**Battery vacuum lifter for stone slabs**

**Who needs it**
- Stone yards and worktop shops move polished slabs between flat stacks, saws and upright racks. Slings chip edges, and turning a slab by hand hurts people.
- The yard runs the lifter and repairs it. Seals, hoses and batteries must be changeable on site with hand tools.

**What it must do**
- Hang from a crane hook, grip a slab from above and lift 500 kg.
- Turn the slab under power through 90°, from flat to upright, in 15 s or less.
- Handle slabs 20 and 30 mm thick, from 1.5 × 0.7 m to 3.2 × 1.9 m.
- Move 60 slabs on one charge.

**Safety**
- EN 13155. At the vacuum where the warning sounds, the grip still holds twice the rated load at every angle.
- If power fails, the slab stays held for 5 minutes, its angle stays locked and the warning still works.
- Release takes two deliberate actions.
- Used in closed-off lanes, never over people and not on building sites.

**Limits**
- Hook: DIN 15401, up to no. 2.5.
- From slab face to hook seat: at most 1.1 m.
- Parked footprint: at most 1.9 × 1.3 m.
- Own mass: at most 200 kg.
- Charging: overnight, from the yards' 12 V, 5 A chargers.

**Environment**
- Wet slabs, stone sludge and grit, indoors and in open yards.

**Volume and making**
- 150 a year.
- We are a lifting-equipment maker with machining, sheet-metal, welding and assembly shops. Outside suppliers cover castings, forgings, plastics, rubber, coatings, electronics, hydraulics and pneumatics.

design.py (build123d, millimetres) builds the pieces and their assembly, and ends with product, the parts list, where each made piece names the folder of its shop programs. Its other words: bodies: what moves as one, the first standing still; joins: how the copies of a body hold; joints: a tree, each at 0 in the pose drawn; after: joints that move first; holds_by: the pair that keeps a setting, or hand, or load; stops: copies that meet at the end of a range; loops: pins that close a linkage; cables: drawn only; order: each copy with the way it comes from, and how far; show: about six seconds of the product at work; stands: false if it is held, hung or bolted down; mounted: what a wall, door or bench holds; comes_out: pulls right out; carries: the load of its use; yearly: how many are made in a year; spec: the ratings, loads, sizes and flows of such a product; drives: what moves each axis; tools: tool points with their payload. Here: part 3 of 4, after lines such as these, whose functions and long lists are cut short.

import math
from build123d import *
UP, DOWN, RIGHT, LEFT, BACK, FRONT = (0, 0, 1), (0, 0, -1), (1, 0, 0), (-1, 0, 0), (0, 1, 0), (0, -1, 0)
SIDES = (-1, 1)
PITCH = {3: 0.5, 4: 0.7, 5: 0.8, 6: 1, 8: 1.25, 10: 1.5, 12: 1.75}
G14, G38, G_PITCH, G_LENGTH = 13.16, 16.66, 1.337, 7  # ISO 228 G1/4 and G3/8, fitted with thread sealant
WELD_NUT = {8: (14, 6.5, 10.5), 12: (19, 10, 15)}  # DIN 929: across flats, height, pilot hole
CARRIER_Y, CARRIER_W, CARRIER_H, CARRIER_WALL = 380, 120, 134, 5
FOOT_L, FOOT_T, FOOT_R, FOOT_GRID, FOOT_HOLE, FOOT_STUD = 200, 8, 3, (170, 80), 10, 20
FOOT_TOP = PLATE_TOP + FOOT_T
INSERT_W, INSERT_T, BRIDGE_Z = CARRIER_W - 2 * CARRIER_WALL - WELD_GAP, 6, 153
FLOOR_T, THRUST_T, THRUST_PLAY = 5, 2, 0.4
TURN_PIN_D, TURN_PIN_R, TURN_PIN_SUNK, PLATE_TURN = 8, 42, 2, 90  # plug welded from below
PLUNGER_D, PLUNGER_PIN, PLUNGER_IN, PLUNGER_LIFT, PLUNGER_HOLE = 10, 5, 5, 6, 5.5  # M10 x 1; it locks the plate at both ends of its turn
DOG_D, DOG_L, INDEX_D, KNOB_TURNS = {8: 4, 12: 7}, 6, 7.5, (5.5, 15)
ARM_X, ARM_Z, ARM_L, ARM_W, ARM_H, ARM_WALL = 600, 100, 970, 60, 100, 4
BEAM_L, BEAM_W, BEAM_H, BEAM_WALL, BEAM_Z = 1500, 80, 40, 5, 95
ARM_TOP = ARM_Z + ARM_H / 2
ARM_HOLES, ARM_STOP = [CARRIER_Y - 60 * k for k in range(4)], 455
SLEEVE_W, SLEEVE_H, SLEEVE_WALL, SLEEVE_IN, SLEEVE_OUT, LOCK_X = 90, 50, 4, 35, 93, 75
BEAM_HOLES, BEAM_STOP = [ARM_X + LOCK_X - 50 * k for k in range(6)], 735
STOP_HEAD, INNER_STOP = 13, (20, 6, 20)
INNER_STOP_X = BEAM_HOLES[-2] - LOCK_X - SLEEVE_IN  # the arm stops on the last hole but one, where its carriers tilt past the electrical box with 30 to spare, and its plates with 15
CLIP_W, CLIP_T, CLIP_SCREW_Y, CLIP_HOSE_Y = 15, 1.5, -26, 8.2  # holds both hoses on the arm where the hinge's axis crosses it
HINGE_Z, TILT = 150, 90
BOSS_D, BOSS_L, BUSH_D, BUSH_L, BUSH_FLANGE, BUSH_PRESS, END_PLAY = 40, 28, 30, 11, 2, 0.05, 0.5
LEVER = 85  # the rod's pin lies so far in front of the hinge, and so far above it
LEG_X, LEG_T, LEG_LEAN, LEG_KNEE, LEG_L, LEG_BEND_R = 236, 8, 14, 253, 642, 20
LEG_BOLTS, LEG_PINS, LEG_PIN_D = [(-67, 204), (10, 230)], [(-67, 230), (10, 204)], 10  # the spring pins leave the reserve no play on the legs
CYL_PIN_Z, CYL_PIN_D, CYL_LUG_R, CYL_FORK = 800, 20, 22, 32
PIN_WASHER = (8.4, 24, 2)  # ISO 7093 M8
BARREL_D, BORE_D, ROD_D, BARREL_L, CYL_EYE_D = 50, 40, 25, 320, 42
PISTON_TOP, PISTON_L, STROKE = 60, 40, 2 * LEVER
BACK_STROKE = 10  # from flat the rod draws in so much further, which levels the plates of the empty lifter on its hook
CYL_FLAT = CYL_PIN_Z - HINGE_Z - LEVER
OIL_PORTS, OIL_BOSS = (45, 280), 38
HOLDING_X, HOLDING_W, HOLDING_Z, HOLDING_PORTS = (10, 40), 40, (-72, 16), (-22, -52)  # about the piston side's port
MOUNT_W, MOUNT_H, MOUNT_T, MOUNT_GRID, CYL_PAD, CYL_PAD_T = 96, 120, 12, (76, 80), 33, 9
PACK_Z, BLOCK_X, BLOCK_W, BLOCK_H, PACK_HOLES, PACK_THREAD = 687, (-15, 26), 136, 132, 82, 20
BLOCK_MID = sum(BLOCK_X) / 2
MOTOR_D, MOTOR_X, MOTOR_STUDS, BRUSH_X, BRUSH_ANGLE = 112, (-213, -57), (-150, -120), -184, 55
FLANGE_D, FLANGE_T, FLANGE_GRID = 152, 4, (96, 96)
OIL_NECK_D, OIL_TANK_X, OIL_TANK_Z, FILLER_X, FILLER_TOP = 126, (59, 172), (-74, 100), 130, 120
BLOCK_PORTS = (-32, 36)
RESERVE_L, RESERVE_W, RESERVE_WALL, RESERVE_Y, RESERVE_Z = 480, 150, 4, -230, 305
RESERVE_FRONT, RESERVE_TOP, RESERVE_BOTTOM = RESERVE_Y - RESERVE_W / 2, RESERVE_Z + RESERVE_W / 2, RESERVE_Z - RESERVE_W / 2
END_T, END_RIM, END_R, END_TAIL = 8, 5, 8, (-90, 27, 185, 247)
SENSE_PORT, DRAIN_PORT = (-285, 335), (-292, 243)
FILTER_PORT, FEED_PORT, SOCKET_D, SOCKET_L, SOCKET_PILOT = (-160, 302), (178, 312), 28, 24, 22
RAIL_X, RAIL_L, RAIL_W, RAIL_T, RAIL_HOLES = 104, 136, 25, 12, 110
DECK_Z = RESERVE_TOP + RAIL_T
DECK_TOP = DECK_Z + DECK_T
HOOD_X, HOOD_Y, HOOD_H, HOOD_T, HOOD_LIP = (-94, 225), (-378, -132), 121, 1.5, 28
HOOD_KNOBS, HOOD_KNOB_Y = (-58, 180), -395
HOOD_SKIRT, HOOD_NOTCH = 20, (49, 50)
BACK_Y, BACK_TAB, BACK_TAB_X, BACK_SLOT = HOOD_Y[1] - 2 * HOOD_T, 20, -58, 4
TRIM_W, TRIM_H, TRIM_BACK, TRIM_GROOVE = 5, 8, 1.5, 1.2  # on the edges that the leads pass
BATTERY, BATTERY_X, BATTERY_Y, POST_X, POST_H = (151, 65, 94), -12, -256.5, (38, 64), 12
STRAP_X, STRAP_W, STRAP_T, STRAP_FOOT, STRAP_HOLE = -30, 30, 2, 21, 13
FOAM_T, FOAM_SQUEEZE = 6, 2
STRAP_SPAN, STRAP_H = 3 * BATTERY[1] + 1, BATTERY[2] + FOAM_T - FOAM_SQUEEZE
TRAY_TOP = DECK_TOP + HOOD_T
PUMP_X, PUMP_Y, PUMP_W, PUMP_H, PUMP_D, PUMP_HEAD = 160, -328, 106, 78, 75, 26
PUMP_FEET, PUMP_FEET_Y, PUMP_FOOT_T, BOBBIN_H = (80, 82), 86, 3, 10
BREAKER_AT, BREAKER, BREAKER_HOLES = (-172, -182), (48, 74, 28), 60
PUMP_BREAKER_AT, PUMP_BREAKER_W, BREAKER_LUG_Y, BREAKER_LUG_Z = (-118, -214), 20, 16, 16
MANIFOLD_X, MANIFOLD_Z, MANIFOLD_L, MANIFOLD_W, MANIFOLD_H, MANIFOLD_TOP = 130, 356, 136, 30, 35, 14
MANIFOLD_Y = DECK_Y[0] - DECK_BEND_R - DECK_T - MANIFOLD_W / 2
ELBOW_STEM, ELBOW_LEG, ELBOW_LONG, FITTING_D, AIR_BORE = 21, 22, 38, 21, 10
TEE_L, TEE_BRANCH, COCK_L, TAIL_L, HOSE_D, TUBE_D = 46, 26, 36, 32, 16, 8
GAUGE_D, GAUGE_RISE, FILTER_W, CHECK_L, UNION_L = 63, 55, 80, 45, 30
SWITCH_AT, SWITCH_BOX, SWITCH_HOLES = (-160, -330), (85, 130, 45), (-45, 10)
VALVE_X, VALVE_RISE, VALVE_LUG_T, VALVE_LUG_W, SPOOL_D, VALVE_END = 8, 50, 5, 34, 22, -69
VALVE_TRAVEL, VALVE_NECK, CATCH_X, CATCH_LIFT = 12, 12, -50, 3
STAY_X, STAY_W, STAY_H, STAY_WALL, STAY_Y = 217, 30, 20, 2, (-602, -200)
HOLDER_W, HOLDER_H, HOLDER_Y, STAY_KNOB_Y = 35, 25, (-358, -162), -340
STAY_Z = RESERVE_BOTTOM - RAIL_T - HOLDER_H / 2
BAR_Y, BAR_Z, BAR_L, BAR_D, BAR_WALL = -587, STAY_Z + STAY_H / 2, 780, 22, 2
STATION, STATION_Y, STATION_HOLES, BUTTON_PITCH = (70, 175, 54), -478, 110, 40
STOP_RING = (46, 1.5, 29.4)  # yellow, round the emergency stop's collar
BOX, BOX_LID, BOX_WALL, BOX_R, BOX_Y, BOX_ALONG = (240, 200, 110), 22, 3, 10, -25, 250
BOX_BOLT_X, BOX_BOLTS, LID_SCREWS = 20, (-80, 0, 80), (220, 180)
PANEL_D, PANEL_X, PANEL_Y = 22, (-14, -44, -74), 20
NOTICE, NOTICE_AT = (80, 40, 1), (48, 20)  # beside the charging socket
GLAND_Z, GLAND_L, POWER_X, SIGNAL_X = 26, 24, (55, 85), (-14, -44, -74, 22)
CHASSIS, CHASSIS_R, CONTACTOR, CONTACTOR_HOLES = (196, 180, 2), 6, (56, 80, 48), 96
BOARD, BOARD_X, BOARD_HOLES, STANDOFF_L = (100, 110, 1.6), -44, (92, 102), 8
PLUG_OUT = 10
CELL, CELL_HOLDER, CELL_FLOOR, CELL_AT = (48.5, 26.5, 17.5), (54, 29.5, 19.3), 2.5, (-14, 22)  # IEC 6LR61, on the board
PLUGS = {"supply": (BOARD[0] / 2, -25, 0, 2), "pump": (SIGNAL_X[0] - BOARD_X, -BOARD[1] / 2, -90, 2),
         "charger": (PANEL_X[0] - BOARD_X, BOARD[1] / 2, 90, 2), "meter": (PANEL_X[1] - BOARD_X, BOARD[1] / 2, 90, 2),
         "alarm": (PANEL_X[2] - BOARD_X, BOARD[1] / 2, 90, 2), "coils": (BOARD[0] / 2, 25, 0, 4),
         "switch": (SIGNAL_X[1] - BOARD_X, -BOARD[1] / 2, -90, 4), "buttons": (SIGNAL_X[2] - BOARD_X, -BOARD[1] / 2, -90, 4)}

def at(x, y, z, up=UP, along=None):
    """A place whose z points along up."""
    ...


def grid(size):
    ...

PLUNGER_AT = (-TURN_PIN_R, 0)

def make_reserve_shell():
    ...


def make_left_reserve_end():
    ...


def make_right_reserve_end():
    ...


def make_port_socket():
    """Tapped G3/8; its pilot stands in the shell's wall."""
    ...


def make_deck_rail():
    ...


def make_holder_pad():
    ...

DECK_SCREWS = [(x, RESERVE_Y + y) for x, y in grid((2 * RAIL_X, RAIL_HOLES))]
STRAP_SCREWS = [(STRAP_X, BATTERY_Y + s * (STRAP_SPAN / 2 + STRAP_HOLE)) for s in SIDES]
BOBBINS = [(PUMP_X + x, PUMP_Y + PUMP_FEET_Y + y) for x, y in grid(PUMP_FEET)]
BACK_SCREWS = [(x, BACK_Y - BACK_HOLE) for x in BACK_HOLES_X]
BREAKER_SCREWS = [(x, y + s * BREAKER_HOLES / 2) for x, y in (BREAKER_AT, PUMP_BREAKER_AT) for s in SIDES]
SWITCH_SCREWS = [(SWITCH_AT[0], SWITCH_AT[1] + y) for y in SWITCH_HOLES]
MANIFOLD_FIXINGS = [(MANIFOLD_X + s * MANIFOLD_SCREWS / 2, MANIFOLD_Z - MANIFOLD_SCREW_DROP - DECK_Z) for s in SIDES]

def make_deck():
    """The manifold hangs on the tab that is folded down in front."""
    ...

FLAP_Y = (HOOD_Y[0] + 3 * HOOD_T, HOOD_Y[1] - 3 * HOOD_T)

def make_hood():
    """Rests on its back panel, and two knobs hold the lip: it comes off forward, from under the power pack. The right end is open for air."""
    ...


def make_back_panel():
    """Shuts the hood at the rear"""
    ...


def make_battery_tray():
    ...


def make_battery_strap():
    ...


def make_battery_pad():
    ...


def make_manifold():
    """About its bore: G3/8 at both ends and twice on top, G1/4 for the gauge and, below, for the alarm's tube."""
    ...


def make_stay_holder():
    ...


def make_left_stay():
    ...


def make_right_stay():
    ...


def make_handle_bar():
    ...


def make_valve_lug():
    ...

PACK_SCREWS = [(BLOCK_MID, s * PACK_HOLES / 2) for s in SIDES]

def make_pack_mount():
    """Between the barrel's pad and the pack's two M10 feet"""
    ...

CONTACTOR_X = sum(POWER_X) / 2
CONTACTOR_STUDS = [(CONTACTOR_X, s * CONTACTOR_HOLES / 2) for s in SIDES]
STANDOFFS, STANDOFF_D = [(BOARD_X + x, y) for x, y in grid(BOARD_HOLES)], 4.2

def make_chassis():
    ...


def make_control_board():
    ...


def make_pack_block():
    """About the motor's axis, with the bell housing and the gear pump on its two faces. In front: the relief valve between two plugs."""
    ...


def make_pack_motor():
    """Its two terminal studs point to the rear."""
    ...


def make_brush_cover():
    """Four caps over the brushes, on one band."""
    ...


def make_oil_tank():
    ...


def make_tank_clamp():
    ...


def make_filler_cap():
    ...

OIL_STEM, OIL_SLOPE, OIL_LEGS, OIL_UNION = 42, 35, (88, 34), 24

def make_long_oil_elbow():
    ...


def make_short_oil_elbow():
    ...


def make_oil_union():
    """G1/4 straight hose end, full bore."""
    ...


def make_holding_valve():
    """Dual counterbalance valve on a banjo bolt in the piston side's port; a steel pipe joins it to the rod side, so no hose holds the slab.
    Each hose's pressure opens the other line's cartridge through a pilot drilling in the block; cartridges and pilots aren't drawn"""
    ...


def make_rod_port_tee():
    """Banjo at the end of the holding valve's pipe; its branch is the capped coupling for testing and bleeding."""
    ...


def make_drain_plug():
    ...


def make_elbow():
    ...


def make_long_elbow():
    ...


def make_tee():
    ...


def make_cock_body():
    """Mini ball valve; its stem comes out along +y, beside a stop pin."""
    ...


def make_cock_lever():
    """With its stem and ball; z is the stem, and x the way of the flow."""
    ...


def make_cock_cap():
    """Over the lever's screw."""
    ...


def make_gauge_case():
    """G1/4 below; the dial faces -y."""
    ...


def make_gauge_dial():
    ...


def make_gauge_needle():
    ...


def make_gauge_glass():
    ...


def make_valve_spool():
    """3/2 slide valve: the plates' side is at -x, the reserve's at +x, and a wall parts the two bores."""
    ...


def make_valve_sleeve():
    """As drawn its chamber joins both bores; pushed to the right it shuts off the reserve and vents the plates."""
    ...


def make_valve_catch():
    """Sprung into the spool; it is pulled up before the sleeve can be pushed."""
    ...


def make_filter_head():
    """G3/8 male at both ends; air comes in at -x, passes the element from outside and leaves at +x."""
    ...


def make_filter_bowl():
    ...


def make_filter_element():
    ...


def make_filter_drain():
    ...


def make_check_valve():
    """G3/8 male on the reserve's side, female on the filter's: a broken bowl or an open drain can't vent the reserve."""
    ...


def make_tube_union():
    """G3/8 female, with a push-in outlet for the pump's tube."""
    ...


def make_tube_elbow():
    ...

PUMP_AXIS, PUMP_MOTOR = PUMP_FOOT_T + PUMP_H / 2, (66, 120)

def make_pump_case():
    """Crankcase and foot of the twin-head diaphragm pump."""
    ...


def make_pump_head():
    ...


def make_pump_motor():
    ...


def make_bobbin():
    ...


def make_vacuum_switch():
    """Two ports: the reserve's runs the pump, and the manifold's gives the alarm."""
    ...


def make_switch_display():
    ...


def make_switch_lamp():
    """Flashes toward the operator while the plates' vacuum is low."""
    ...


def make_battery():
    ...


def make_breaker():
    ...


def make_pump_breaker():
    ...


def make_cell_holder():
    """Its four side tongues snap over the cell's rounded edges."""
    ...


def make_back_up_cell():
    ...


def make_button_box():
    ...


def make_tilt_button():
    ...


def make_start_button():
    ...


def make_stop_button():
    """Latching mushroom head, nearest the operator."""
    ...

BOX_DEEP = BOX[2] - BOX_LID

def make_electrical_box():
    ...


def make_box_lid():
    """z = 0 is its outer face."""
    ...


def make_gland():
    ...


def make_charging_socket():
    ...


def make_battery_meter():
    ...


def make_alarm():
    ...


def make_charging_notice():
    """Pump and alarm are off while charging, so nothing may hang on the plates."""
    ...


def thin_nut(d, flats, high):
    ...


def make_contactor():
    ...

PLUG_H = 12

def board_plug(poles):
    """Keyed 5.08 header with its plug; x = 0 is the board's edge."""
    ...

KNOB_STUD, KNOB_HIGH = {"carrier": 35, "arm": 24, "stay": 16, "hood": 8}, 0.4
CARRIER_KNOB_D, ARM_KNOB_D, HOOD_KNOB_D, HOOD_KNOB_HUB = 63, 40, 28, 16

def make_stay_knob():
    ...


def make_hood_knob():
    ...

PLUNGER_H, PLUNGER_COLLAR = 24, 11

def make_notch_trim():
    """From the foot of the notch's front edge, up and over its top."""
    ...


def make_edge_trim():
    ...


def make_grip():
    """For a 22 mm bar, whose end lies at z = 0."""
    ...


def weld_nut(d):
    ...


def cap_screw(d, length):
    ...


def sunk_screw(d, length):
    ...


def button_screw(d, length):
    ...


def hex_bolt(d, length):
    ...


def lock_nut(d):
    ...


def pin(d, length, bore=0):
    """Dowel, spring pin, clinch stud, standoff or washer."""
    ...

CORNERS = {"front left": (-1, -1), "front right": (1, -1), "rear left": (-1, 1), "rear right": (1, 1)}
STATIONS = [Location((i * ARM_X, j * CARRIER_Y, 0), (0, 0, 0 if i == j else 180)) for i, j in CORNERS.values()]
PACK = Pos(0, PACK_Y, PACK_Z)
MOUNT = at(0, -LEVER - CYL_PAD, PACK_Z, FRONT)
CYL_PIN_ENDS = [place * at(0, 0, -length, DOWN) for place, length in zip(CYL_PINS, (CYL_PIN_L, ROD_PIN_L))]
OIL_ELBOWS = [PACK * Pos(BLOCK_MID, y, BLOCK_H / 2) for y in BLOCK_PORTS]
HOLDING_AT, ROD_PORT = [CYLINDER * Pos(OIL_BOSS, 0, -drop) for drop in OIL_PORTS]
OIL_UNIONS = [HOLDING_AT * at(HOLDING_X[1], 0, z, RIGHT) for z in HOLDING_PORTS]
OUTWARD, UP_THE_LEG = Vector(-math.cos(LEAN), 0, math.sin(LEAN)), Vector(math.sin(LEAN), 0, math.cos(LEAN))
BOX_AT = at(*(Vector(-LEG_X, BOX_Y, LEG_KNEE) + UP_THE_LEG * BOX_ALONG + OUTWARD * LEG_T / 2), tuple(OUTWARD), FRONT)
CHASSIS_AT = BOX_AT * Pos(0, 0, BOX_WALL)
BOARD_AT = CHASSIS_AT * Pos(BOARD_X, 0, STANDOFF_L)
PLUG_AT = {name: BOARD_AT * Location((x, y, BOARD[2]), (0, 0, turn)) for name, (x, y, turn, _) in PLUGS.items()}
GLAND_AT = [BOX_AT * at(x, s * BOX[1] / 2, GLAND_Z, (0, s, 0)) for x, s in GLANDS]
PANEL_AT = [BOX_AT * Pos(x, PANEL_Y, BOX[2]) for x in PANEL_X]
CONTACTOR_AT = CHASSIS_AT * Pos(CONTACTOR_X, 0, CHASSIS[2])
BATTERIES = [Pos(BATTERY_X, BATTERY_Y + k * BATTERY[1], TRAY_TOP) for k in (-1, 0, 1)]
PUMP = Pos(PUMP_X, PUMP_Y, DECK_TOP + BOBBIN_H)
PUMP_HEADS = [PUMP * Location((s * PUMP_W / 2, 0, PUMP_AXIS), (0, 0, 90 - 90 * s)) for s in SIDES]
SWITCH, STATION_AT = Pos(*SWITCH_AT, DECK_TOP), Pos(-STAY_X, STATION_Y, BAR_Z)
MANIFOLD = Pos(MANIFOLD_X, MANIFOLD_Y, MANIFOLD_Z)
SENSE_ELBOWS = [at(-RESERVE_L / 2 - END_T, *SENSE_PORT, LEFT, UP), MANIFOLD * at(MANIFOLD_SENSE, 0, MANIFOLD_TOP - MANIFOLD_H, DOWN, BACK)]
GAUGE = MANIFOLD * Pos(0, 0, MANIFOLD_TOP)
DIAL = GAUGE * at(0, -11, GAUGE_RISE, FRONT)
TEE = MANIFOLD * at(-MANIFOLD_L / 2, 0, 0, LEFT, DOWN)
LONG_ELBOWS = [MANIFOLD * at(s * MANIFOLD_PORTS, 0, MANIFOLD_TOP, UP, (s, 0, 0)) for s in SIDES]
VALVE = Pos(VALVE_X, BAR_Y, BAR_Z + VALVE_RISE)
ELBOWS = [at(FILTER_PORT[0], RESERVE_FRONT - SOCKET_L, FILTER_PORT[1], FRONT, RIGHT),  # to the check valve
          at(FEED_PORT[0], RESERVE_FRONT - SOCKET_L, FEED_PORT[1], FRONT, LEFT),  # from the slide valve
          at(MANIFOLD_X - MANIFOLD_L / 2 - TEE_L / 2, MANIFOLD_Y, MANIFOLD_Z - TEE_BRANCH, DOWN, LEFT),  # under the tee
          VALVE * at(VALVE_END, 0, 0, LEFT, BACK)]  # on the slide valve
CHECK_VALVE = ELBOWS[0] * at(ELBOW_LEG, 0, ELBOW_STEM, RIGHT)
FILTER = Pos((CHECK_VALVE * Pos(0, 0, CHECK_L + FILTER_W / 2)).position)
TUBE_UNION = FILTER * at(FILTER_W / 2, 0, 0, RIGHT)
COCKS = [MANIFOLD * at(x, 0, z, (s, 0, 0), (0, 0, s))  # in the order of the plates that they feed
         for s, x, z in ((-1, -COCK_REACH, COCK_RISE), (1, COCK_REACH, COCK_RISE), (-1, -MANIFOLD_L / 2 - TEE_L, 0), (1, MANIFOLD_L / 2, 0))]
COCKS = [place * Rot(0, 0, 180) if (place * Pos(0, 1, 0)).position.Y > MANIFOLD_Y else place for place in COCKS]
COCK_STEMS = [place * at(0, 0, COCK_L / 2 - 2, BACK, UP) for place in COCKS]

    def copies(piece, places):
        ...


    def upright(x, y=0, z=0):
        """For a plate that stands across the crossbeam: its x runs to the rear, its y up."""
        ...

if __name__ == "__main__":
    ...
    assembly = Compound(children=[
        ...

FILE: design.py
        *copies(pin(PIN_WASHER[1], PIN_WASHER[2], PIN_WASHER[0]), CYL_PIN_ENDS),  # Pin washer
        *copies(button_screw(8, 16), [place * Pos(0, 0, PIN_WASHER[2]) for place in CYL_PIN_ENDS]),  # Pin screw
        MOUNT * make_pack_mount(),  # Pack mount-1
        *copies(cap_screw(8, 20), [MOUNT * at(x, y, -CYL_PAD_T, DOWN) for x, y in grid(MOUNT_GRID)]),  # Mount screw
        *copies(sunk_screw(10, 30), [MOUNT * at(x, y, 0, DOWN) for x, y in PACK_SCREWS]),  # Pack screw
        PACK * make_pack_block(),  # Pack block-1
        PACK * make_pack_motor(),  # Pack motor-1
        *copies(hex_bolt(6, 12), [PACK * at(MOTOR_X[1] - FLANGE_T, y, z, LEFT) for y, z in grid(FLANGE_GRID)]),  # Motor bolt
        PACK * Pos(BRUSH_X, 0, 0) * make_brush_cover(),  # Brush cover-1
        PACK * make_oil_tank(),  # Oil tank-1
        PACK * make_tank_clamp(),  # Tank clamp-1
        PACK * Pos(FILLER_X, 0, FILLER_TOP) * make_filler_cap(),  # Filler cap-1
        OIL_ELBOWS[0] * make_long_oil_elbow(),  # Long oil elbow-1
        OIL_ELBOWS[1] * make_short_oil_elbow(),  # Short oil elbow-1
        *copies(make_oil_union(), OIL_UNIONS),  # Oil union
        HOLDING_AT * make_holding_valve(),  # Holding valve-1
        ROD_PORT * make_rod_port_tee(),  # Rod port tee-1

        Pos(0, RESERVE_Y, RESERVE_Z) * make_reserve_shell(),  # Reserve shell-1
        upright(-RESERVE_L / 2 - END_T, RESERVE_Y, RESERVE_Z) * make_left_reserve_end(),  # Left reserve end-1
        upright(RESERVE_L / 2, RESERVE_Y, RESERVE_Z) * make_right_reserve_end(),  # Right reserve end-1
        *copies(make_port_socket(), [at(x, RESERVE_FRONT, z, FRONT) for x, z in (FILTER_PORT, FEED_PORT)]),  # Port socket
        *copies(make_deck_rail(), [Pos(s * RAIL_X, RESERVE_Y, RESERVE_TOP) for s in SIDES]),  # Deck rail
        *copies(make_holder_pad(), [Pos(s * STAY_X, RESERVE_Y, RESERVE_BOTTOM - RAIL_T) for s in SIDES]),  # Holder pad
        *copies(make_stay_holder(), [at(s * STAY_X, STAY_KNOB_Y, STAY_Z, (0, 0, -s), (-s, 0, 0)) for s in SIDES]),  # Stay holder
        *copies(weld_nut(8), [at(s * (STAY_X - HOLDER_W / 2), STAY_KNOB_Y, STAY_Z, (-s, 0, 0)) for s in SIDES]),  # Holder nut
        *copies(hex_bolt(10, 30), [at(s * (RESERVE_L / 2 + END_T), y, z, (s, 0, 0)) for s in SIDES for y, z in LEG_BOLTS]),  # Leg bolt
        *copies(lock_nut(10), [at(s * (LEG_X - LEG_T / 2), y, z, (-s, 0, 0)) for s in SIDES for y, z in LEG_BOLTS]),  # Leg nut
        *copies(pin(LEG_PIN_D + BUSH_PRESS, LEG_T + END_T, 6.5), [at(s * (LEG_X - LEG_T / 2), y, z, (s, 0, 0)) for s in SIDES for y, z in LEG_PINS]),  # Leg pin
        at(RESERVE_L / 2 + END_T, *DRAIN_PORT, RIGHT) * make_drain_plug(),  # Drain plug-1
        *copies(make_tube_elbow(), SENSE_ELBOWS),  # Tube elbow

        Pos(0, 0, DECK_Z) * make_deck(),  # Deck-1
        *copies(button_screw(6, 12), [Pos(x, y, DECK_TOP) for x, y in DECK_SCREWS]),  # Deck screw
        Pos(0, 0, DECK_TOP) * make_hood(),  # Hood-1
        upright(HOOD_X[0] - 1.5 * HOOD_T, FLAP_Y[1] - HOOD_NOTCH[0], DECK_TOP + HOOD_T) * make_notch_trim(),  # Notch trim-1
        at(0, BACK_Y, DECK_TOP, FRONT) * make_back_panel(),  # Back panel-1
        *copies(button_screw(5, 8), [Pos(x, y, DECK_TOP + HOOD_T) for x, y in BACK_SCREWS]),  # Back screw
        at(HOOD_X[0] + TRIM_BACK, BACK_Y - HOOD_T / 2, DECK_TOP, BACK, LEFT) * make_edge_trim(),  # Edge trim-1
        *copies(make_hood_knob(), [Pos(x, HOOD_KNOB_Y, DECK_TOP + HOOD_T) for x in HOOD_KNOBS]),  # Hood knob
        *copies(make_battery(), BATTERIES),  # Battery
        Pos(BATTERY_X, BATTERY_Y, DECK_TOP) * make_battery_tray(),  # Battery tray-1
        Pos(STRAP_X, BATTERY_Y, TRAY_TOP) * make_battery_strap(),  # Battery strap-1
        Pos(STRAP_X, BATTERY_Y, TRAY_TOP + STRAP_H - FOAM_T) * make_battery_pad(),  # Battery pad-1
        *copies(button_screw(5, 10), [Pos(x, y, TRAY_TOP + STRAP_T) for x, y in STRAP_SCREWS]),  # Strap screw
        *copies(make_bobbin(), [Pos(x, y, DECK_TOP) for x, y in BOBBINS]),  # Pump mount
        PUMP * make_pump_case(),  # Pump case-1
        *copies(make_pump_head(), PUMP_HEADS),  # Pump head
        PUMP * at(0, PUMP_D / 2, PUMP_AXIS, BACK) * make_pump_motor(),  # Pump motor-1
        *copies(button_screw(5, 8), [Pos(x, y, DECK_TOP + BOBBIN_H + PUMP_FOOT_T) for x, y in BOBBINS]),  # Pump screw
        Pos(*BREAKER_AT, DECK_TOP) * make_breaker(),  # Breaker-1
        Pos(*PUMP_BREAKER_AT, DECK_TOP) * make_pump_breaker(),  # Pump breaker-1
        *copies(button_screw(5, 10), [Pos(x, y, DECK_TOP + 5) for x, y in BREAKER_SCREWS]),  # Breaker screw
        SWITCH * make_vacuum_switch(),  # Vacuum switch-1
        SWITCH * Pos(20, 18, SWITCH_BOX[2]) * make_switch_display(),  # Switch display-1
        SWITCH * Pos(-28, 8, SWITCH_BOX[2]) * make_switch_lamp(),  # Switch lamp-1
        *copies(button_screw(4, 16), [at(x, y, DECK_Z, DOWN) for x, y in SWITCH_SCREWS]),  # Switch screw

        MANIFOLD * make_manifold(),  # Manifold-1
        *copies(cap_screw(5, 35), [at(x, MANIFOLD_Y - MANIFOLD_W / 2, DECK_Z + z, FRONT) for x, z in MANIFOLD_FIXINGS]),  # Manifold screw
        GAUGE * make_gauge_case(),  # Gauge case-1
        DIAL * make_gauge_dial(),  # Gauge dial-1
        DIAL * Location((0, 0, 1), (0, 0, -45)) * make_gauge_needle(),  # Gauge needle-1
        DIAL * Pos(0, 0, 4) * make_gauge_glass(),  # Gauge glass-1
        TEE * make_tee(),  # Tee-1
        *copies(make_long_elbow(), LONG_ELBOWS),  # Long elbow
        *copies(make_elbow(), ELBOWS),  # Elbow
        *copies(make_cock_body(), COCKS),  # Cock body
        *copies(make_cock_lever(), COCK_STEMS),  # Cock lever
        *copies(make_cock_cap(), COCK_STEMS),  # Cock cap
        FILTER * make_filter_head(),  # Filter head-1
        FILTER * make_filter_bowl(),  # Filter bowl-1
        FILTER * make_filter_element(),  # Filter element-1
        FILTER * make_filter_drain(),  # Filter drain-1
        CHECK_VALVE * make_check_valve(),  # Check valve-1
        TUBE_UNION * make_tube_union(),  # Tube union-1

        Pos(-STAY_X, BAR_Y, STAY_Z) * make_left_stay(),  # Left stay-1
        Pos(STAY_X, BAR_Y, STAY_Z) * make_right_stay(),  # Right stay-1
        Pos(0, BAR_Y, BAR_Z) * make_handle_bar(),  # Handle bar-1
        upright(VALVE_X, BAR_Y, BAR_Z) * make_valve_lug(),  # Valve lug-1
        *copies(make_grip(), [at(s * BAR_L / 2, BAR_Y, BAR_Z, (s, 0, 0)) for s in SIDES]),  # Grip
        *copies(make_stay_knob(), [at(s * (STAY_X - STAY_W / 2), STAY_KNOB_Y, STAY_Z, (-s, 0, 0)) for s in SIDES]),  # Stay knob
        VALVE * make_valve_spool(),  # Valve spool-1
        VALVE * at(VALVE_LUG_T, 0, 0, RIGHT) * thin_nut(SPOOL_D, 27, 6),  # Valve nut-1
        VALVE * make_valve_sleeve(),  # Valve sleeve-1
        VALVE * Pos(CATCH_X, 0, 0) * make_valve_catch(),  # Valve catch-1
        STATION_AT * make_button_box(),  # Button box-1
        *copies(make_tilt_button(), [STATION_AT * Pos(0, k * BUTTON_PITCH, STATION[2]) for k in (-0.5, 0.5)]),  # Tilt button
        STATION_AT * Pos(0, 1.5 * BUTTON_PITCH, STATION[2]) * make_start_button(),  # Start button-1
        STATION_AT * Pos(0, -1.5 * BUTTON_PITCH, STATION[2]) * make_stop_button(),  # Stop button-1
        STATION_AT * Pos(0, -1.5 * BUTTON_PITCH, STATION[2]) * pin(*STOP_RING),  # Stop ring-1
        *copies(cap_screw(4, 12), [STATION_AT * at(0, s * STATION_HOLES / 2, -STAY_WALL, DOWN) for s in SIDES]),  # Button box screw

        BOX_AT * make_electrical_box(),  # Electrical box-1
        BOX_AT * at(0, 0, BOX[2], DOWN) * make_box_lid(),  # Box lid-1
        *copies(cap_screw(4, 20), [BOX_AT * Pos(x, y, BOX_DEEP + 8) for x, y in grid(LID_SCREWS)]),  # Lid screw
        *copies(hex_bolt(6, 25), [BOX_AT * at(BOX_BOLT_X, y, -LEG_T, DOWN) for y in BOX_BOLTS]),  # Box bolt
        *copies(lock_nut(6), [CHASSIS_AT * Pos(BOX_BOLT_X, y, CHASSIS[2]) for y in BOX_BOLTS]),  # Box nut
        *copies(make_gland(), GLAND_AT),  # Gland
        *copies(thin_nut(16, 22, 5), [place * at(0, 0, -BOX_WALL, DOWN) for place in GLAND_AT]),  # Gland nut
        PANEL_AT[0] * make_charging_socket(),  # Charging socket-1
        PANEL_AT[1] * make_battery_meter(),  # Battery meter-1
        PANEL_AT[2] * make_alarm(),  # Alarm-1
        BOX_AT * Pos(*NOTICE_AT, BOX[2]) * make_charging_notice(),  # Charging notice-1
        *copies(thin_nut(PANEL_D, 25, 5), [place * at(0, 0, -BOX_WALL, DOWN) for place in PANEL_AT]),  # Panel nut
        CHASSIS_AT * make_chassis(),  # Chassis-1
        *copies(pin(STANDOFF_D, STANDOFF_L, 3), [CHASSIS_AT * Pos(x, y, 0) for x, y in STANDOFFS]),  # Standoff
        *copies(pin(4, 12), [CHASSIS_AT * Pos(x, y, 0) for x, y in CONTACTOR_STUDS]),  # Contactor stud
        CONTACTOR_AT * make_contactor(),  # Contactor-1
        *copies(lock_nut(4), [CONTACTOR_AT * Pos(0, y, 3) for _, y in CONTACTOR_STUDS]),  # Contactor nut
        BOARD_AT * make_control_board(),  # Control board-1
        BOARD_AT * Pos(*CELL_AT, BOARD[2]) * make_cell_holder(),  # Cell holder-1
        BOARD_AT * Pos(*CELL_AT, BOARD[2] + CELL_FLOOR) * make_back_up_cell(),  # Back-up cell-1
        *copies(button_screw(3, 6), [BOARD_AT * Pos(x, y, BOARD[2]) for x, y in grid(BOARD_HOLES)]),  # Board screw
        *copies(board_plug(2), [PLUG_AT[name] for name in PLUGS if PLUGS[name][3] == 2]),  # Two-pole plug
        *copies(board_plug(4), [PLUG_AT[name] for name in PLUGS if PLUGS[name][3] == 4]),  # Four-pole plug
    ])


# ---------------------------------------------------------------- the product

S235, S355, EPDM = "mild steel S235", "structural steel S355", "rubber EPDM"
ZINC, YELLOW, BLACK, RED, NICKEL = "zinc steel", "#e0a010 paint", "black plastic", "#d02420 plastic", "nickel"
CYLINDER_UNIT = "hydraulic cylinder, double acting, 40/25 x 180, 200 bar, bushed cap eye and spherical rod end"
HOLDING_UNIT = "dual counterbalance valve G1/4, cross-piloted 4.5:1 inside, set to 180 bar, with banjos, steel pipe and test coupling"
PACK_UNIT = "power pack manifold with reversible gear pump 0.4 cm3, relief 160 bar, suction check valves and return valve"
MOTOR_UNIT = "DC motor 12 V 800 W, 2800 rpm, reversible"
TANK_UNIT = "plastic oil tank 2 l with band clamp and breather cap"
PUMP_UNIT = "twin-head diaphragm vacuum pump 12 V 96 W, 70 l/min"
COCK_UNIT, VALVE_UNIT = "mini ball valve G3/8", "3/2 slide valve G3/8 with sprung safety catch"
GAUGE_UNIT, FILTER_UNIT = "vacuum gauge 63 mm G1/4", "vacuum filter G3/8 with water trap and drain"
SWITCH_UNIT, STATION_UNIT = "digital vacuum switch 6 to 15 V, two ports, two outputs and red warning lamp", "push-button station, three 22 mm buttons and latching emergency stop, IP65"
KNOB_UNIT, PLUNGER_UNIT = "star knob 63, M12 x 35 with 7 mm pilot", "sprung index plunger M10 x 1 with pull ring, 5 mm pin"


def made(material, finish, *names):
    return {name: {"folder": name.lower().replace(" ", "_"), "material": material, "finish": finish} for name in names}


def bought(what, finish, material, grams, *threads):
    return {"bought": what, "finish": finish, "material": material, "grams": grams, **({"threads": list(threads)} if threads else {})}


def thread(male, d, a, b, pitch=None):
    return {"male": male, "d": d, "pitch": pitch or PITCH.get(d, G_PITCH), "from": list(a), "to": list(b)}


def spigot(d=G38):
    return thread(True, d, (0, 0, 0), (0, 0, -G_LENGTH))


def port(mouth, inward, d=G38, deep=G_LENGTH + 2):
    return thread(False, d, mouth, Vector(mouth) + Vector(inward) * deep)


def some(name, *numbers):
    return [f"{name}-{k}" for k in numbers]


def first(name, count):
    return some(name, *range(1, count + 1))


def share(name, k, count):
    """The copies that belong to the k-th of several like groups."""
    return some(name, *range((k - 1) * count + 1, k * count + 1))


def put(names, way=None, travel=60):
    return {"put": [names] if isinstance(names, str) else names, **({"from": list(way), "travel": travel} if way is not None else {})}


def route(names, *moves):
    """The way in, told from its place outward."""
    return {**put(names), "path": [list(move) for move in moves]}


def group(name, *steps):
    return {"group": name, "steps": list(steps)}


def point(place, *local):
    return (place * Pos(*local)).position


def heading(place, local=UP):
    return point(place, *local) - place.position


def end(body, place, local=(0, 0, 0), way=UP):
    """Where a line leaves a part, and which way."""
    return body, point(place, *local), heading(place, tuple(way))


def line(d, finish, start, *rest):
    """A hose or cable from one end to the other, through (body, point) or (body, point, direction)."""
    stops = [(s[0], Vector(s[1]), Vector(s[2]) if len(s) > 2 else None) for s in (start, *rest)]
    stops[-1] = (*stops[-1][:2], -stops[-1][2])
    through = []
    for k, (body, spot, way) in enumerate(stops):
        if way is None:
            way = (spot - stops[k - 1][1]).normalized() + (stops[k + 1][1] - spot).normalized()
        through.append([body, [round(v, 1) for v in spot], [round(v, 3) for v in way.normalized()]])
    return {"d": d, "finish": finish, "through": through}


def via(body, *points):
    return [(body, p) for p in points]


def tail(body, place):
    return end(body, place, (0, 0, TAIL_L))

def clip(corner):
    """Where that plate's hose passes its arm's clip."""
    i, j = CORNERS[corner]
    return f"{corner.split()[1]} arm", (i * ARM_X, j * CLIP_HOSE_Y, ARM_TOP + CLIP_T + HOSE_D / 2), (i, 0, 0)


def breaker_lug(place, width, side, y):
    return "frame", (place[0] + side * width / 2, place[1] + y * BREAKER_LUG_Y, DECK_TOP + BREAKER_LUG_Z), (side, 0, 0)


def plug_end(name):
    return end("frame", PLUG_AT[name], (PLUG_OUT, 0, PLUG_H / 2), RIGHT)


def gland(k, outward):
    """The two stops by which a cable passes the k-th gland."""
    way = heading(GLAND_AT[k]) * (1 if outward else -1)
    stops = [("frame", point(GLAND_AT[k], 0, 0, z), way) for z in (-9, GLAND_L + 1)]
    return stops if outward else stops[::-1]


def contactor_end(k, side):
    return end("frame", CONTACTOR_AT, (POWER_X[k] - CONTACTOR_X, side * CONTACTOR[1] / 2, GLAND_Z - BOX_WALL - CHASSIS[2]), (0, side, 0))


def contactor_side(name):
    return end("frame", CONTACTOR_AT, (-CONTACTOR[0] / 2, PLUGS[name][1], STANDOFF_L + BOARD[2] + PLUG_H / 2 - CHASSIS[2]), LEFT)


def post(battery, pole, side):
    return end("frame", BATTERIES[battery], (POST_X[pole], side * 6, BATTERY[2] + POST_H - 4), (0, side, 0))


HOSE, BLUE, FLEX, OIL = "#a4a8b2 plastic", "#1874d2 plastic", "#8c8e92 plastic", "#8e9296 rubber"
RELIEF, VACUUM = 160, 0.7  # bar
PUSH, PULL = [math.pi * (BORE_D ** 2 - d ** 2) / 4 * RELIEF / 10 for d in (0, ROD_D)]
PAYLOAD, SLAB = 500, 30  # kg, and the slab's thickness
PLATES = list(enumerate(CORNERS, 1))
ARMS = list(enumerate(("left", "right"), 1))
UNSCREW, SCREW_OUT = [360 * turns for turns in KNOB_TURNS]
CARRIER_OUT = ARM_STOP - STOP_HEAD / 2 - CARRIER_Y - CARRIER_W / 2
CORNER_R = 2 * CARRIER_WALL
KNOB_FACE = BEAM_W / 2 + KNOB_STUD["arm"] + 0.9 * ARM_KNOB_D * KNOB_HIGH
CORNER_SET_BACK = CORNER_R - math.sqrt(CORNER_R ** 2 - (LOCK_X - ARM_KNOB_D / 2 - CARRIER_W / 2 + CORNER_R) ** 2)  # where a front carrier meets the arm's knob
CARRIER_IN = {j: round(room + CARRIER_W / 2 - CARRIER_Y, 1) for j, room in ((-1, KNOB_FACE - CORNER_SET_BACK), (1, SLEEVE_W / 2))}
CYL_RISE = CYL_PIN_Z - HINGE_Z
CYL_REACH, LEVER_REACH = math.hypot(LEVER, CYL_RISE), math.hypot(LEVER, LEVER)
TILT_BACK = round(math.degrees(math.acos((CYL_REACH ** 2 + LEVER_REACH ** 2 - (CYL_FLAT - BACK_STROKE) ** 2) / (2 * CYL_REACH * LEVER_REACH)) + math.atan(LEVER / CYL_RISE)) - 45, 1)
ARM_OUT = BEAM_STOP - STOP_HEAD / 2 - ARM_X - SLEEVE_OUT
ARM_IN = INNER_STOP_X + SLEEVE_IN - ARM_X
MOTOR_PARTS, TANK_PARTS = ["Pack motor-1", "Brush cover-1"], ["Oil tank-1", "Tank clamp-1", "Filler cap-1"]
OIL_ELBOW_PARTS, HOLDING_PARTS = ["Long oil elbow-1", "Short oil elbow-1"], ["Holding valve-1", "Rod port tee-1"]
OIL_WAY = Vector(math.cos(math.radians(OIL_SLOPE)), 0, math.sin(math.radians(OIL_SLOPE)))
OUT, IN = tuple(OUTWARD), tuple(-OUTWARD)


def plate_steps(k):
    """A carrier is welded, pinned on its foot and bolted to its plate."""
    return [
        group(f"carrier {k}", put(f"Carrier-{k}"), put(f"Carrier floor-{k}", DOWN), put(f"Carrier bridge-{k}", UP), put(f"Carrier nut-{k}", UP)),
        group(f"foot {k}", put(f"Foot-{k}"), put(f"Turn pin-{k}", UP), put(f"@carrier {k}", UP),
              *[route(f"{name}-{k}", (0, 0, 40), (0, 120, 0)) for name in ("Thrust washer", "Pivot")],
              put(share("Pivot screw", k, 3), DOWN), route([f"Plunger body-{k}", f"Plunger pin-{k}"], (0, 0, 25), heading(STATIONS[k - 1], LEFT) * 60)),
        group(f"backing {k}", put(f"Backing sheet-{k}"), put(share("Seal stud", k, 4), DOWN), put(share("Seal spacer", k, 4), UP), put(f"Friction pad-{k}", DOWN)),
        group(f"plate {k}", put(f"Suction plate-{k}"), put(share("Foot stud", k, 4), UP), put(f"@foot {k}", UP), put(share("Foot nut", k, 4), UP, 200),
              put(f"Seal-{k}", DOWN), put(f"@backing {k}", DOWN), put(share("Dome nut", k, 4), UP), put([f"Port plug-{k}", f"Hose tail-{k}"], UP))]


product = {
    "name": "Battery vacuum slab lifter, four plates, 500 kg, hydraulic tilt",
    "yearly": 150,
    "pieces": {
        **made(S355, ZINC, "Eye", "Head", "Cylinder lug", "Left leg", "Right leg", "Hinge boss", "Crossbeam", "Lever", "Hinge lug", "Arm", "Arm sleeve", "Carrier"),
        **made(S235, ZINC, "Keeper", "Carrier bridge", "Carrier floor", "Foot", "Suction plate", "Backing sheet", "Pack mount", "Deck", "Battery strap",
               "Left stay", "Right stay", "Handle bar", "Valve lug", "Inner stop", "Lever web"),
        **made(S235, YELLOW, "Reserve shell", "Left reserve end", "Right reserve end", "Port socket", "Deck rail", "Holder pad", "Stay holder"),
        **made("alloy steel 42CrMo4", ZINC, "Hinge pin", "Cylinder pin", "Rod pin"),
        **made("steel C45", ZINC, "Pivot"),
        **made("phosphor bronze", "bronze", "Hinge bush"),
        **made("galvanised steel DX51D", ZINC, "Hood", "Back panel", "Battery tray", "Chassis"),
        **made("aluminium 6061-T6", "aluminium", "Manifold"),
        **made(EPDM, "black rubber", "Seal", "Friction pad"),
        **made("acetal (POM)", BLACK, "Thrust washer"),
        **made("foam", "black rubber", "Battery pad"),
        **made("FR4", "green", "Control board"),
        **made(S235, ZINC, "Spreader"),

        "Cylinder barrel": bought(CYLINDER_UNIT, "black paint", "steel", 3600, *[port((OIL_BOSS, 0, -drop), LEFT, G14, 10) for drop in OIL_PORTS]),
        "Cylinder rod": bought(CYLINDER_UNIT, "chrome", "steel", 2600),
        # The block carries its bell housing and gear pump as one piece, and the tank's grams take in its oil
        "Pack block": bought(PACK_UNIT, "aluminium", "aluminium", 3300, *[port((BLOCK_MID, y, BLOCK_H / 2), DOWN, G14, 11) for y in BLOCK_PORTS],
                             *[port((x, BLOCK_W / 2, z), FRONT, 10, PACK_THREAD) for x, z in PACK_SCREWS], *[port((MOTOR_X[1], y, z), RIGHT, 6, 12) for y, z in grid(FLANGE_GRID)]),
        "Pack motor": bought(MOTOR_UNIT, "#b4b6bc paint", "steel", 6200),
        "Brush cover": bought(MOTOR_UNIT, BLACK, "PA6", 60),
        "Oil tank": bought(TANK_UNIT, "#c4c6ce plastic", "HDPE", 1600),
        "Tank clamp": bought(TANK_UNIT, "stainless steel", "stainless steel 304", 60),
        "Filler cap": bought(TANK_UNIT, BLACK, "PA6", 20),
        "Long oil elbow": bought("swivel elbow G1/4, 55 degrees, with hose end", ZINC, "steel", 170, spigot(G14)),
        "Short oil elbow": bought("swivel elbow G1/4, 90 degrees, with hose end", ZINC, "steel", 110, spigot(G14)),
        "Oil union": bought("straight union G1/4, with hose end", ZINC, "steel", 40, spigot(G14)),
        "Holding valve": bought(HOLDING_UNIT, ZINC, "steel", 850, thread(True, G14, (0, 0, 0), (-G_LENGTH, 0, 0)), *[port((HOLDING_X[1], 0, z), LEFT, G14) for z in HOLDING_PORTS]),
        "Rod port tee": bought(HOLDING_UNIT, ZINC, "steel", 330, thread(True, G14, (0, 0, 0), (-G_LENGTH, 0, 0))),

        # Each hose tail is drawn in one with its worm clamp
        "Hose tail": bought("hose tail G3/8 x 10 with clamp", NICKEL, "brass", 55, spigot()),
        "Port plug": bought("screw plug G3/8 with seal", "blackened steel", "steel", 15, spigot()),
        "Drain plug": bought("screw plug G1/4 with seal", "brass", "brass", 20, spigot(G14)),
        "Elbow": bought("swivel elbow G3/8", NICKEL, "brass", 65, spigot(), port((ELBOW_LEG, 0, ELBOW_STEM), LEFT)),
        "Long elbow": bought("long swivel elbow G3/8", NICKEL, "brass", 90, spigot(), port((ELBOW_LONG, 0, ELBOW_STEM), LEFT)),
        "Tee": bought("tee G3/8", NICKEL, "brass", 100, spigot(), port((0, 0, TEE_L), DOWN), port((TEE_BRANCH, 0, TEE_L / 2), LEFT)),
        "Cock body": bought(COCK_UNIT, NICKEL, "brass", 80, spigot(), port((0, 0, COCK_L), DOWN)),
        "Cock lever": bought(COCK_UNIT, BLACK, "PA6", 10),
        "Cock cap": bought(COCK_UNIT, RED, "PA6", 1),
        "Gauge case": bought(GAUGE_UNIT, "stainless steel", "stainless steel 304", 170, spigot(G14)),
        "Gauge dial": bought(GAUGE_UNIT, "white paint", "aluminium", 7),
        "Gauge needle": bought(GAUGE_UNIT, "black paint", "aluminium", 1),
        "Gauge glass": bought(GAUGE_UNIT, "clear", "PC", 6),
        "Valve spool": bought(VALVE_UNIT, NICKEL, "brass", 200, port((VALVE_END, 0, 0), RIGHT), port((VALVE_NECK, 0, 0), LEFT),
                              thread(True, SPOOL_D, (0, 0, 0), (VALVE_NECK, 0, 0), 1.5)),
        "Valve nut": bought("bulkhead nut M22 x 1.5", NICKEL, "brass", 14, thread(False, SPOOL_D, (0, 0, 0), (0, 0, 6), 1.5)),
        "Valve sleeve": bought(VALVE_UNIT, "#b02a26 paint", "aluminium", 60),
        "Valve catch": bought(VALVE_UNIT, "#d02420 paint", "brass", 8),
        "Filter head": bought(FILTER_UNIT, "aluminium", "aluminium", 260, *[thread(True, G38, (s * FILTER_W / 2, 0, 0), (s * (FILTER_W / 2 + G_LENGTH), 0, 0)) for s in SIDES]),
        "Filter bowl": bought(FILTER_UNIT, "clear", "PC", 55),
        "Filter element": bought(FILTER_UNIT, "bronze", "sintered bronze", 90),
        "Filter drain": bought(FILTER_UNIT, RED, "PA6", 4),
        "Check valve": bought("non-return valve G3/8, male and female", "brass", "brass", 110, spigot(), port((0, 0, CHECK_L), DOWN)),
        "Tube union": bought("push-in union G3/8 x 8", NICKEL, "brass", 40, port((0, 0, 0), UP)),
        "Hose clip": bought("cushioned twin hose clip 2 x 16", "grey plastic", "PA6", 4),
        "Tube elbow": bought("push-in elbow G1/4 x 6", BLACK, "PA6", 18, spigot(G14)),
        "Pump case": bought(PUMP_UNIT, "aluminium", "aluminium", 1200),
        "Pump head": bought(PUMP_UNIT, "#2a2a2c paint", "aluminium", 300),
        "Pump motor": bought(PUMP_UNIT, "grey paint", "steel", 1600),
        "Pump mount": bought("rubber-metal bobbin 15 x 10, M5", "black rubber", "steel", 7, thread(True, 5, (0, 0, 0), (0, 0, -6)), port((0, 0, BOBBIN_H), DOWN, 5, 7)),
        "Vacuum switch": bought(SWITCH_UNIT, "#dcdde0 plastic", "ABS", 280, *[port((0, y, 0), UP, 4, 13) for y in SWITCH_HOLES]),
        "Switch display": bought(SWITCH_UNIT, "#38393c plastic", "PC", 3),
        "Switch lamp": bought(SWITCH_UNIT, RED, "PC", 2),

        "Battery": bought("sealed lead-acid battery 12 V 9 Ah, high rate, M5 posts under boots", "#8c1c22 plastic", "ABS", 2700),
        "Breaker": bought("circuit breaker and isolator switch 12 V 100 A", BLACK, "bakelite", 130),
        "Pump breaker": bought("circuit breaker and isolator switch 12 V 20 A", BLACK, "bakelite", 50),
        "Cell holder": bought("board-mounted snap-in holder for a 9 V block", BLACK, "PP", 9),
        "Back-up cell": bought("alkaline block 9 V, 6LR61", "#30343a paint", "steel", 46),
        "Button box": bought(STATION_UNIT, "#d2d4d8 plastic", "ABS", 300, *[port((0, s * STATION_HOLES / 2, 0), UP, 4, 13) for s in SIDES]),
        "Tilt button": bought(STATION_UNIT, BLACK, "ABS", 5),
        "Start button": bought(STATION_UNIT, "#109c90 plastic", "PC", 6),
        "Stop button": bought(STATION_UNIT, RED, "ABS", 15),
        "Stop ring": bought(STATION_UNIT, "#f0c010 plastic", "ABS", 2),
        "Electrical box": bought("enclosure base 240 x 200 x 88, IP56", "#c6c8cc plastic", "ABS", 470, *[port((x, y, BOX_DEEP), DOWN, 4, 16) for x, y in grid(LID_SCREWS)]),
        "Box lid": bought("screwed lid 240 x 200 x 22 with gasket", "#c6c8cc plastic", "ABS", 220),
        "Gland nut": bought("lock nut M16 x 1.5", "#c6c8cc plastic", "PA6", 1, thread(False, 16, (0, 0, 0), (0, 0, 5), 1.5)),
        "Gland": bought("cable gland M16 x 1.5, for 4 to 9 mm", "#c6c8cc plastic", "PA6", 7, thread(True, 16, (0, 0, 0), (0, 0, -8), 1.5)),
        **{name: bought(what, finish, "PC", 20, thread(True, PANEL_D, (0, 0, 0), (0, 0, -14), 1)) for name, what, finish in (
            ("Charging socket", "charging socket 12 V 10 A, 22 mm", BLACK), ("Battery meter", "panel voltmeter 12 V 0.2 W, 22 mm", BLACK),
            ("Alarm", "flashing lamp with buzzer 6 to 15 V 0.5 W, 22 mm", RED))},
        "Panel nut": bought("panel nut M22 x 1", BLACK, "PA6", 2, thread(False, PANEL_D, (0, 0, 0), (0, 0, 5), 1)),
        "Charging notice": bought("self-adhesive notice 80 x 40: charge only with nothing on the plates, pump and alarm are off", "#f0c010 plastic", "ABS", 4),
        "Contactor": bought("reversing contactor 12 V 150 A", BLACK, "PA6", 650),
        "Two-pole plug": bought("terminal header 5.08 with keyed plug, 2 poles, 12 A", "green plastic", "PA6", 5),
        "Four-pole plug": bought("terminal header 5.08 with keyed plug, 4 poles, 12 A", "green plastic", "PA6", 9),

        # The small knobs are polyamide heads on steel screws, and the bobbins rubber between steel ends; each is drawn as one piece
        "Carrier knob": bought(KNOB_UNIT, BLACK, "PA6", 30),
        "Knob screw": bought(KNOB_UNIT, ZINC, "steel", 45, thread(True, 12, (0, 0, 0), (0, 0, KNOB_STUD["carrier"]))),
        "Arm knob": bought("star knob 40, M12 x 24 with 7 mm pilot", BLACK, "steel", 45, thread(True, 12, (0, 0, 0), (0, 0, KNOB_STUD["arm"]))),
        "Stay knob": bought("star knob 40, M8 x 16 with 4 mm pilot", BLACK, "steel", 25, thread(True, 8, (0, 0, 0), (0, 0, KNOB_STUD["stay"]))),
        "Hood knob": bought("star knob 28, M5 x 8", BLACK, "steel", 12, thread(True, 5, (0, 0, 0), (0, 0, -KNOB_STUD["hood"]))),
        "Plunger body": bought(PLUNGER_UNIT, "stainless steel", "stainless steel 303", 16, thread(True, PLUNGER_D, (0, 0, 0), (0, 0, FLOOR_T), 1)),
        "Plunger pin": bought(PLUNGER_UNIT, "stainless steel", "stainless steel 303", 8),
        "Leg pin": bought("ISO8752 10x16 spring pin", ZINC, "spring steel", 6),
        "Grip": bought("handlebar grip 22 x 118", "black rubber", "rubber", 50),
        **{name: bought(f"DIN929 M{d} weld nut", finish, "steel", grams, thread(False, d, (0, 0, -1), (0, 0, WELD_NUT[d][1])))
           for name, d, finish, grams in (("Sleeve nut", 12, ZINC, 16), ("Carrier nut", 12, ZINC, 16), ("Holder nut", 8, YELLOW, 6))},
        "Foot stud": bought("ISO13918 RD M8x20 weld stud", ZINC, "steel", 7, thread(True, 8, (0, 0, 4), (0, 0, FOOT_STUD))),
        "Seal spacer": bought("spacer ring 10 x 6.4 x 3", ZINC, "steel", 1),
        "Grease nipple": bought("DIN3405 A M6 flush grease nipple", ZINC, "steel", 2, thread(True, 6, (0, 0, 0), (0, 0, -6))),
        **{name: bought("self-gripping edge trim 5 x 8", "black rubber", "rubber", 3) for name in ("Notch trim", "Edge trim")},
        "Pin washer": bought("ISO7093 M8 large washer", ZINC, "steel", 6),
        **{name: {"bought": size, "finish": ZINC} for name, size in {
            "Keeper screw": "ISO7380 M6x12", "Beam stop screw": "ISO4762 M8x16", "Arm stop screw": "ISO4762 M8x16", "Pivot screw": "ISO10642 M6x20",
            "Turn pin": "ISO2338 8x12", "Stop nut": "ISO7040 M8", "Foot nut": "ISO7040 M8", "Seal stud": "STUD M6x20", "Dome nut": "DIN1587 M6",
            "Pin screw": "ISO7380 M8x16", "Mount screw": "ISO4762 M8x20", "Pack screw": "ISO10642 M10x30", "Leg bolt": "ISO4017 M10x30", "Leg nut": "ISO7040 M10",
            "Deck screw": "ISO7380 M6x12", "Strap screw": "ISO7380 M5x10", "Pump screw": "ISO7380 M5x8", "Back screw": "ISO7380 M5x8", "Clip screw": "ISO7380 M5x8", "Breaker screw": "ISO7380 M5x10",
            "Switch screw": "ISO7380 M4x16", "Manifold screw": "ISO4762 M5x35", "Button box screw": "ISO4762 M4x12", "Lid screw": "ISO4762 M4x20",
            "Motor bolt": "ISO4017 M6x12", "Box bolt": "ISO4017 M6x25", "Box nut": "ISO7040 M6", "Standoff": "STANDOFF M3x8", "Contactor stud": "STUD M4x12",
            "Contactor nut": "ISO10511 M4", "Board screw": "ISO7380 M3x6"}.items()},
    },
    "bodies": {
        "frame": ["Eye-1"],
        "beam": ["Crossbeam-1", *first("Lever", 2), "Lever web-1", *first("Hinge lug", 4), *first("Hinge pin", 2), *first("Keeper", 2), *first("Keeper screw", 4),
                 *first("Grease nipple", 2), *first("Inner stop", 2), *first("Beam stop screw", 2), *some("Stop nut", 5, 6), "Rod pin-1", "Pin washer-2", "Pin screw-2"],
        "barrel": ["Cylinder barrel-1", "Pack mount-1", *first("Mount screw", 4), *first("Pack screw", 2), "Pack block-1", *first("Motor bolt", 4),
                   *MOTOR_PARTS, *TANK_PARTS, *OIL_ELBOW_PARTS, *HOLDING_PARTS, *first("Oil union", 2)],
        "rod": ["Cylinder rod-1"],
        **{f"{side} arm": [f"Arm-{k}", f"Arm sleeve-{k}", f"Sleeve nut-{k}", f"Hose clip-{k}", f"Clip screw-{k}", *some("Arm stop screw", k, k + 2), *some("Stop nut", k, k + 2)] for k, side in ARMS},
        **{f"{side} arm knob": [f"Arm knob-{k}"] for k, side in ARMS},
        **{f"{corner} carrier": [f"{name}-{k}" for name in ("Carrier", "Carrier bridge", "Carrier floor", "Carrier nut", "Plunger body")] for k, corner in PLATES},
        **{f"{corner} plunger": [f"Plunger pin-{k}"] for k, corner in PLATES},
        **{f"{corner} knob": [f"Carrier knob-{k}", f"Knob screw-{k}"] for k, corner in PLATES},
        **{f"{corner} plate": [*(f"{name}-{k}" for name in ("Suction plate", "Foot", "Pivot", "Thrust washer", "Turn pin", "Seal", "Backing sheet", "Friction pad", "Port plug", "Hose tail")),
                               *share("Pivot screw", k, 3), *(copy for name in ("Foot stud", "Foot nut", "Seal stud", "Seal spacer", "Dome nut") for copy in share(name, k, 4))] for k, corner in PLATES},
        **{f"{corner} cock": [f"Cock lever-{k}", f"Cock cap-{k}"] for k, corner in PLATES},
        "valve sleeve": ["Valve sleeve-1"],
        "valve catch": ["Valve catch-1"],
    },
    "joins": [
        # MAG welds, and drawn-arc welds at the foot studs; the seams of the reserve, the head and the spreader are gas-tight.
        # Screws that have no lock nut are set with medium-strength threadlocker
        *[[part, "Head-1", "weld"] for part in ("Eye-1", *first("Cylinder lug", 2), "Left leg-1", "Right leg-1")],
        ["Spreader-1", "Left leg-1", "weld"], ["Spreader-1", "Right leg-1", "weld"],
        ["Hinge boss-1", "Left leg-1", "weld"], ["Hinge boss-2", "Right leg-1", "weld"],
        *[[part, "Crossbeam-1", "weld"] for part in first("Lever", 2) + first("Hinge lug", 4) + first("Inner stop", 2)],
        *[["Lever web-1", lever, "weld"] for lever in first("Lever", 2)],
        *[[f"{a}-{k}", f"{b}-{k}", "weld"] for k, _ in ARMS for a, b in (("Arm sleeve", "Arm"), ("Sleeve nut", "Arm sleeve"), ("Stay holder", "Holder pad"), ("Holder nut", "Stay holder"))],
        *[[f"{a}-{k}", f"{b}-{k}", "weld"] for k, _ in PLATES for a, b in (("Carrier bridge", "Carrier"), ("Carrier floor", "Carrier"), ("Carrier nut", "Carrier bridge"), ("Turn pin", "Foot"))],
        *[[stud, f"Suction plate-{k}", "weld"] for k, _ in PLATES for stud in share("Foot stud", k, 4)],
        *[[part, "Reserve shell-1", "weld"] for part in ("Left reserve end-1", "Right reserve end-1", *first("Port socket", 2), *first("Deck rail", 2), *first("Holder pad", 2))],
        *[[part, "Handle bar-1", "weld"] for part in ("Left stay-1", "Right stay-1", "Valve lug-1")],
        *[[bush, f"Hinge boss-{k}", "press"] for k, _ in ARMS for bush in share("Hinge bush", k, 2)],
        *[[part, f"{side.title()} {plate}-1", "press"] for k, side in ARMS for part in share("Leg pin", k, 2) for plate in ("leg", "reserve end")],
        # The studs and standoffs are clinched, and the cocks' caps clip in
        *[[stud, f"Backing sheet-{k}", "press"] for k, _ in PLATES for stud in share("Seal stud", k, 4)],
        *[[part, "Chassis-1", "press"] for part in first("Standoff", 4) + first("Contactor stud", 2)],
        *[[f"Cock cap-{k}", f"Cock lever-{k}", "press"] for k, _ in PLATES],
        *[[grip, "Handle bar-1", "press"] for grip in first("Grip", 2)],
        # Contact adhesive; a worn seal is peeled off once its four dome nuts are undone
        *[[f"{a}-{k}", f"{b}-{k}", "glue"] for k, _ in PLATES for a, b in (("Friction pad", "Backing sheet"), ("Seal", "Suction plate"))],
        ["Battery pad-1", "Battery strap-1", "glue"],
        ["Charging notice-1", "Box lid-1", "glue"],
        ["Notch trim-1", "Hood-1", "clamp"], ["Edge trim-1", "Back panel-1", "clamp"],
        # The band clamp draws the tank's neck onto the spigot's O-ring; the bead only keeps it from creeping off
        ["Oil tank-1", "Pack block-1", "snap"], ["Tank clamp-1", "Oil tank-1", "clamp"],
        *[[part, "Control board-1", "solder"] for part in first("Two-pole plug", 5) + first("Four-pole plug", 3) + ["Cell holder-1"]],
        ["Back-up cell-1", "Cell holder-1", "snap"],
    ],
    "joints": [
        {"name": "tilt", "type": "hinge", "on": "frame", "moves": "beam", "at": [0, 0, HINGE_Z], "axis": RIGHT, "range": [TILT_BACK, TILT]},
        # The loop lets the barrel swing by 4 degrees only
        {"name": "cylinder swing", "type": "hinge", "on": "frame", "moves": "barrel", "at": [0, -LEVER, CYL_PIN_Z], "axis": RIGHT},
        {"name": "stroke", "type": "slide", "on": "barrel", "moves": "rod", "at": [0, -LEVER, CYL_PIN_Z - BARREL_L], "axis": DOWN, "range": [-BACK_STROKE, STROKE]},
        *[joint for (k, side), s in zip(ARMS, SIDES) for joint in (
            {"name": f"{side} arm", "type": "slide", "on": "beam", "moves": f"{side} arm", "at": [s * ARM_X, 0, BEAM_Z], "axis": [s, 0, 0],
             "range": [ARM_IN, ARM_OUT], "after": {f"{side} arm knob": UNSCREW}, "holds_by": [f"Arm knob-{k}", "Crossbeam-1"]},
            {"name": f"{side} arm knob", "type": "screw", "on": f"{side} arm", "moves": f"{side} arm knob", "at": [s * (ARM_X + LOCK_X), -SLEEVE_W / 2, BEAM_Z],
             "axis": FRONT, "pitch": PITCH[12], "range": [0, SCREW_OUT], "comes_out": True})],
        *[joint for (k, corner), (i, j) in zip(PLATES, CORNERS.values()) for joint in (
            {"name": f"{corner} slide", "type": "slide", "on": f"{corner.split()[1]} arm", "moves": f"{corner} carrier", "at": [i * ARM_X, j * CARRIER_Y, ARM_Z], "axis": [0, j, 0],
             "range": [CARRIER_IN[j], CARRIER_OUT], "after": {f"{corner} knob": UNSCREW}, "holds_by": [f"Knob screw-{k}", f"Arm-{(i + 3) // 2}"]},
            {"name": f"{corner} knob", "type": "screw", "on": f"{corner} carrier", "moves": f"{corner} knob", "at": [i * ARM_X, j * CARRIER_Y, BRIDGE_Z + INSERT_T],
             "axis": UP, "pitch": PITCH[12], "range": [0, SCREW_OUT], "comes_out": True},
            {"name": f"{corner} turn", "type": "hinge", "on": f"{corner} carrier", "moves": f"{corner} plate", "at": [i * ARM_X, j * CARRIER_Y, FOOT_TOP + FLOOR_T / 2],
             "axis": UP, "range": [0, PLATE_TURN], "after": {f"{corner} plunger": PLUNGER_LIFT}, "holds_by": [f"Plunger pin-{k}", f"Foot-{k}"]},
            # A spring inside the plunger holds its pin down, and the hand lifts it
            {"name": f"{corner} plunger", "type": "slide", "on": f"{corner} carrier", "moves": f"{corner} plunger", "at": list(point(STATIONS[k - 1], *PLUNGER_AT, FOOT_TOP + PLUNGER_COLLAR)),
             "axis": UP, "range": [0, PLUNGER_LIFT], "holds_by": "hand"},
            {"name": f"{corner} cock", "type": "hinge", "on": "frame", "moves": f"{corner} cock", "at": list(COCK_STEMS[k - 1].position), "axis": FRONT,
             "range": [0, 90], "holds_by": [f"Cock lever-{k}", f"Cock body-{k}"]})],
        {"name": "release", "type": "slide", "on": "frame", "moves": "valve sleeve", "at": list(point(VALVE, -30, 0, 0)), "axis": RIGHT, "range": [0, VALVE_TRAVEL],
         "after": {"safety catch": CATCH_LIFT}, "holds_by": ["Valve catch-1", "Valve spool-1"]},
        # A spring inside the valve, not the hand, holds the catch in
        {"name": "safety catch", "type": "slide", "on": "valve sleeve", "moves": "valve catch", "at": list(point(VALVE, CATCH_X, 0, 20)), "axis": UP, "range": [0, CATCH_LIFT], "holds_by": "hand"},
    ],
    "loops": [{"between": ["rod", "beam"], "at": [0, -LEVER, HINGE_Z + LEVER], "axis": RIGHT}],
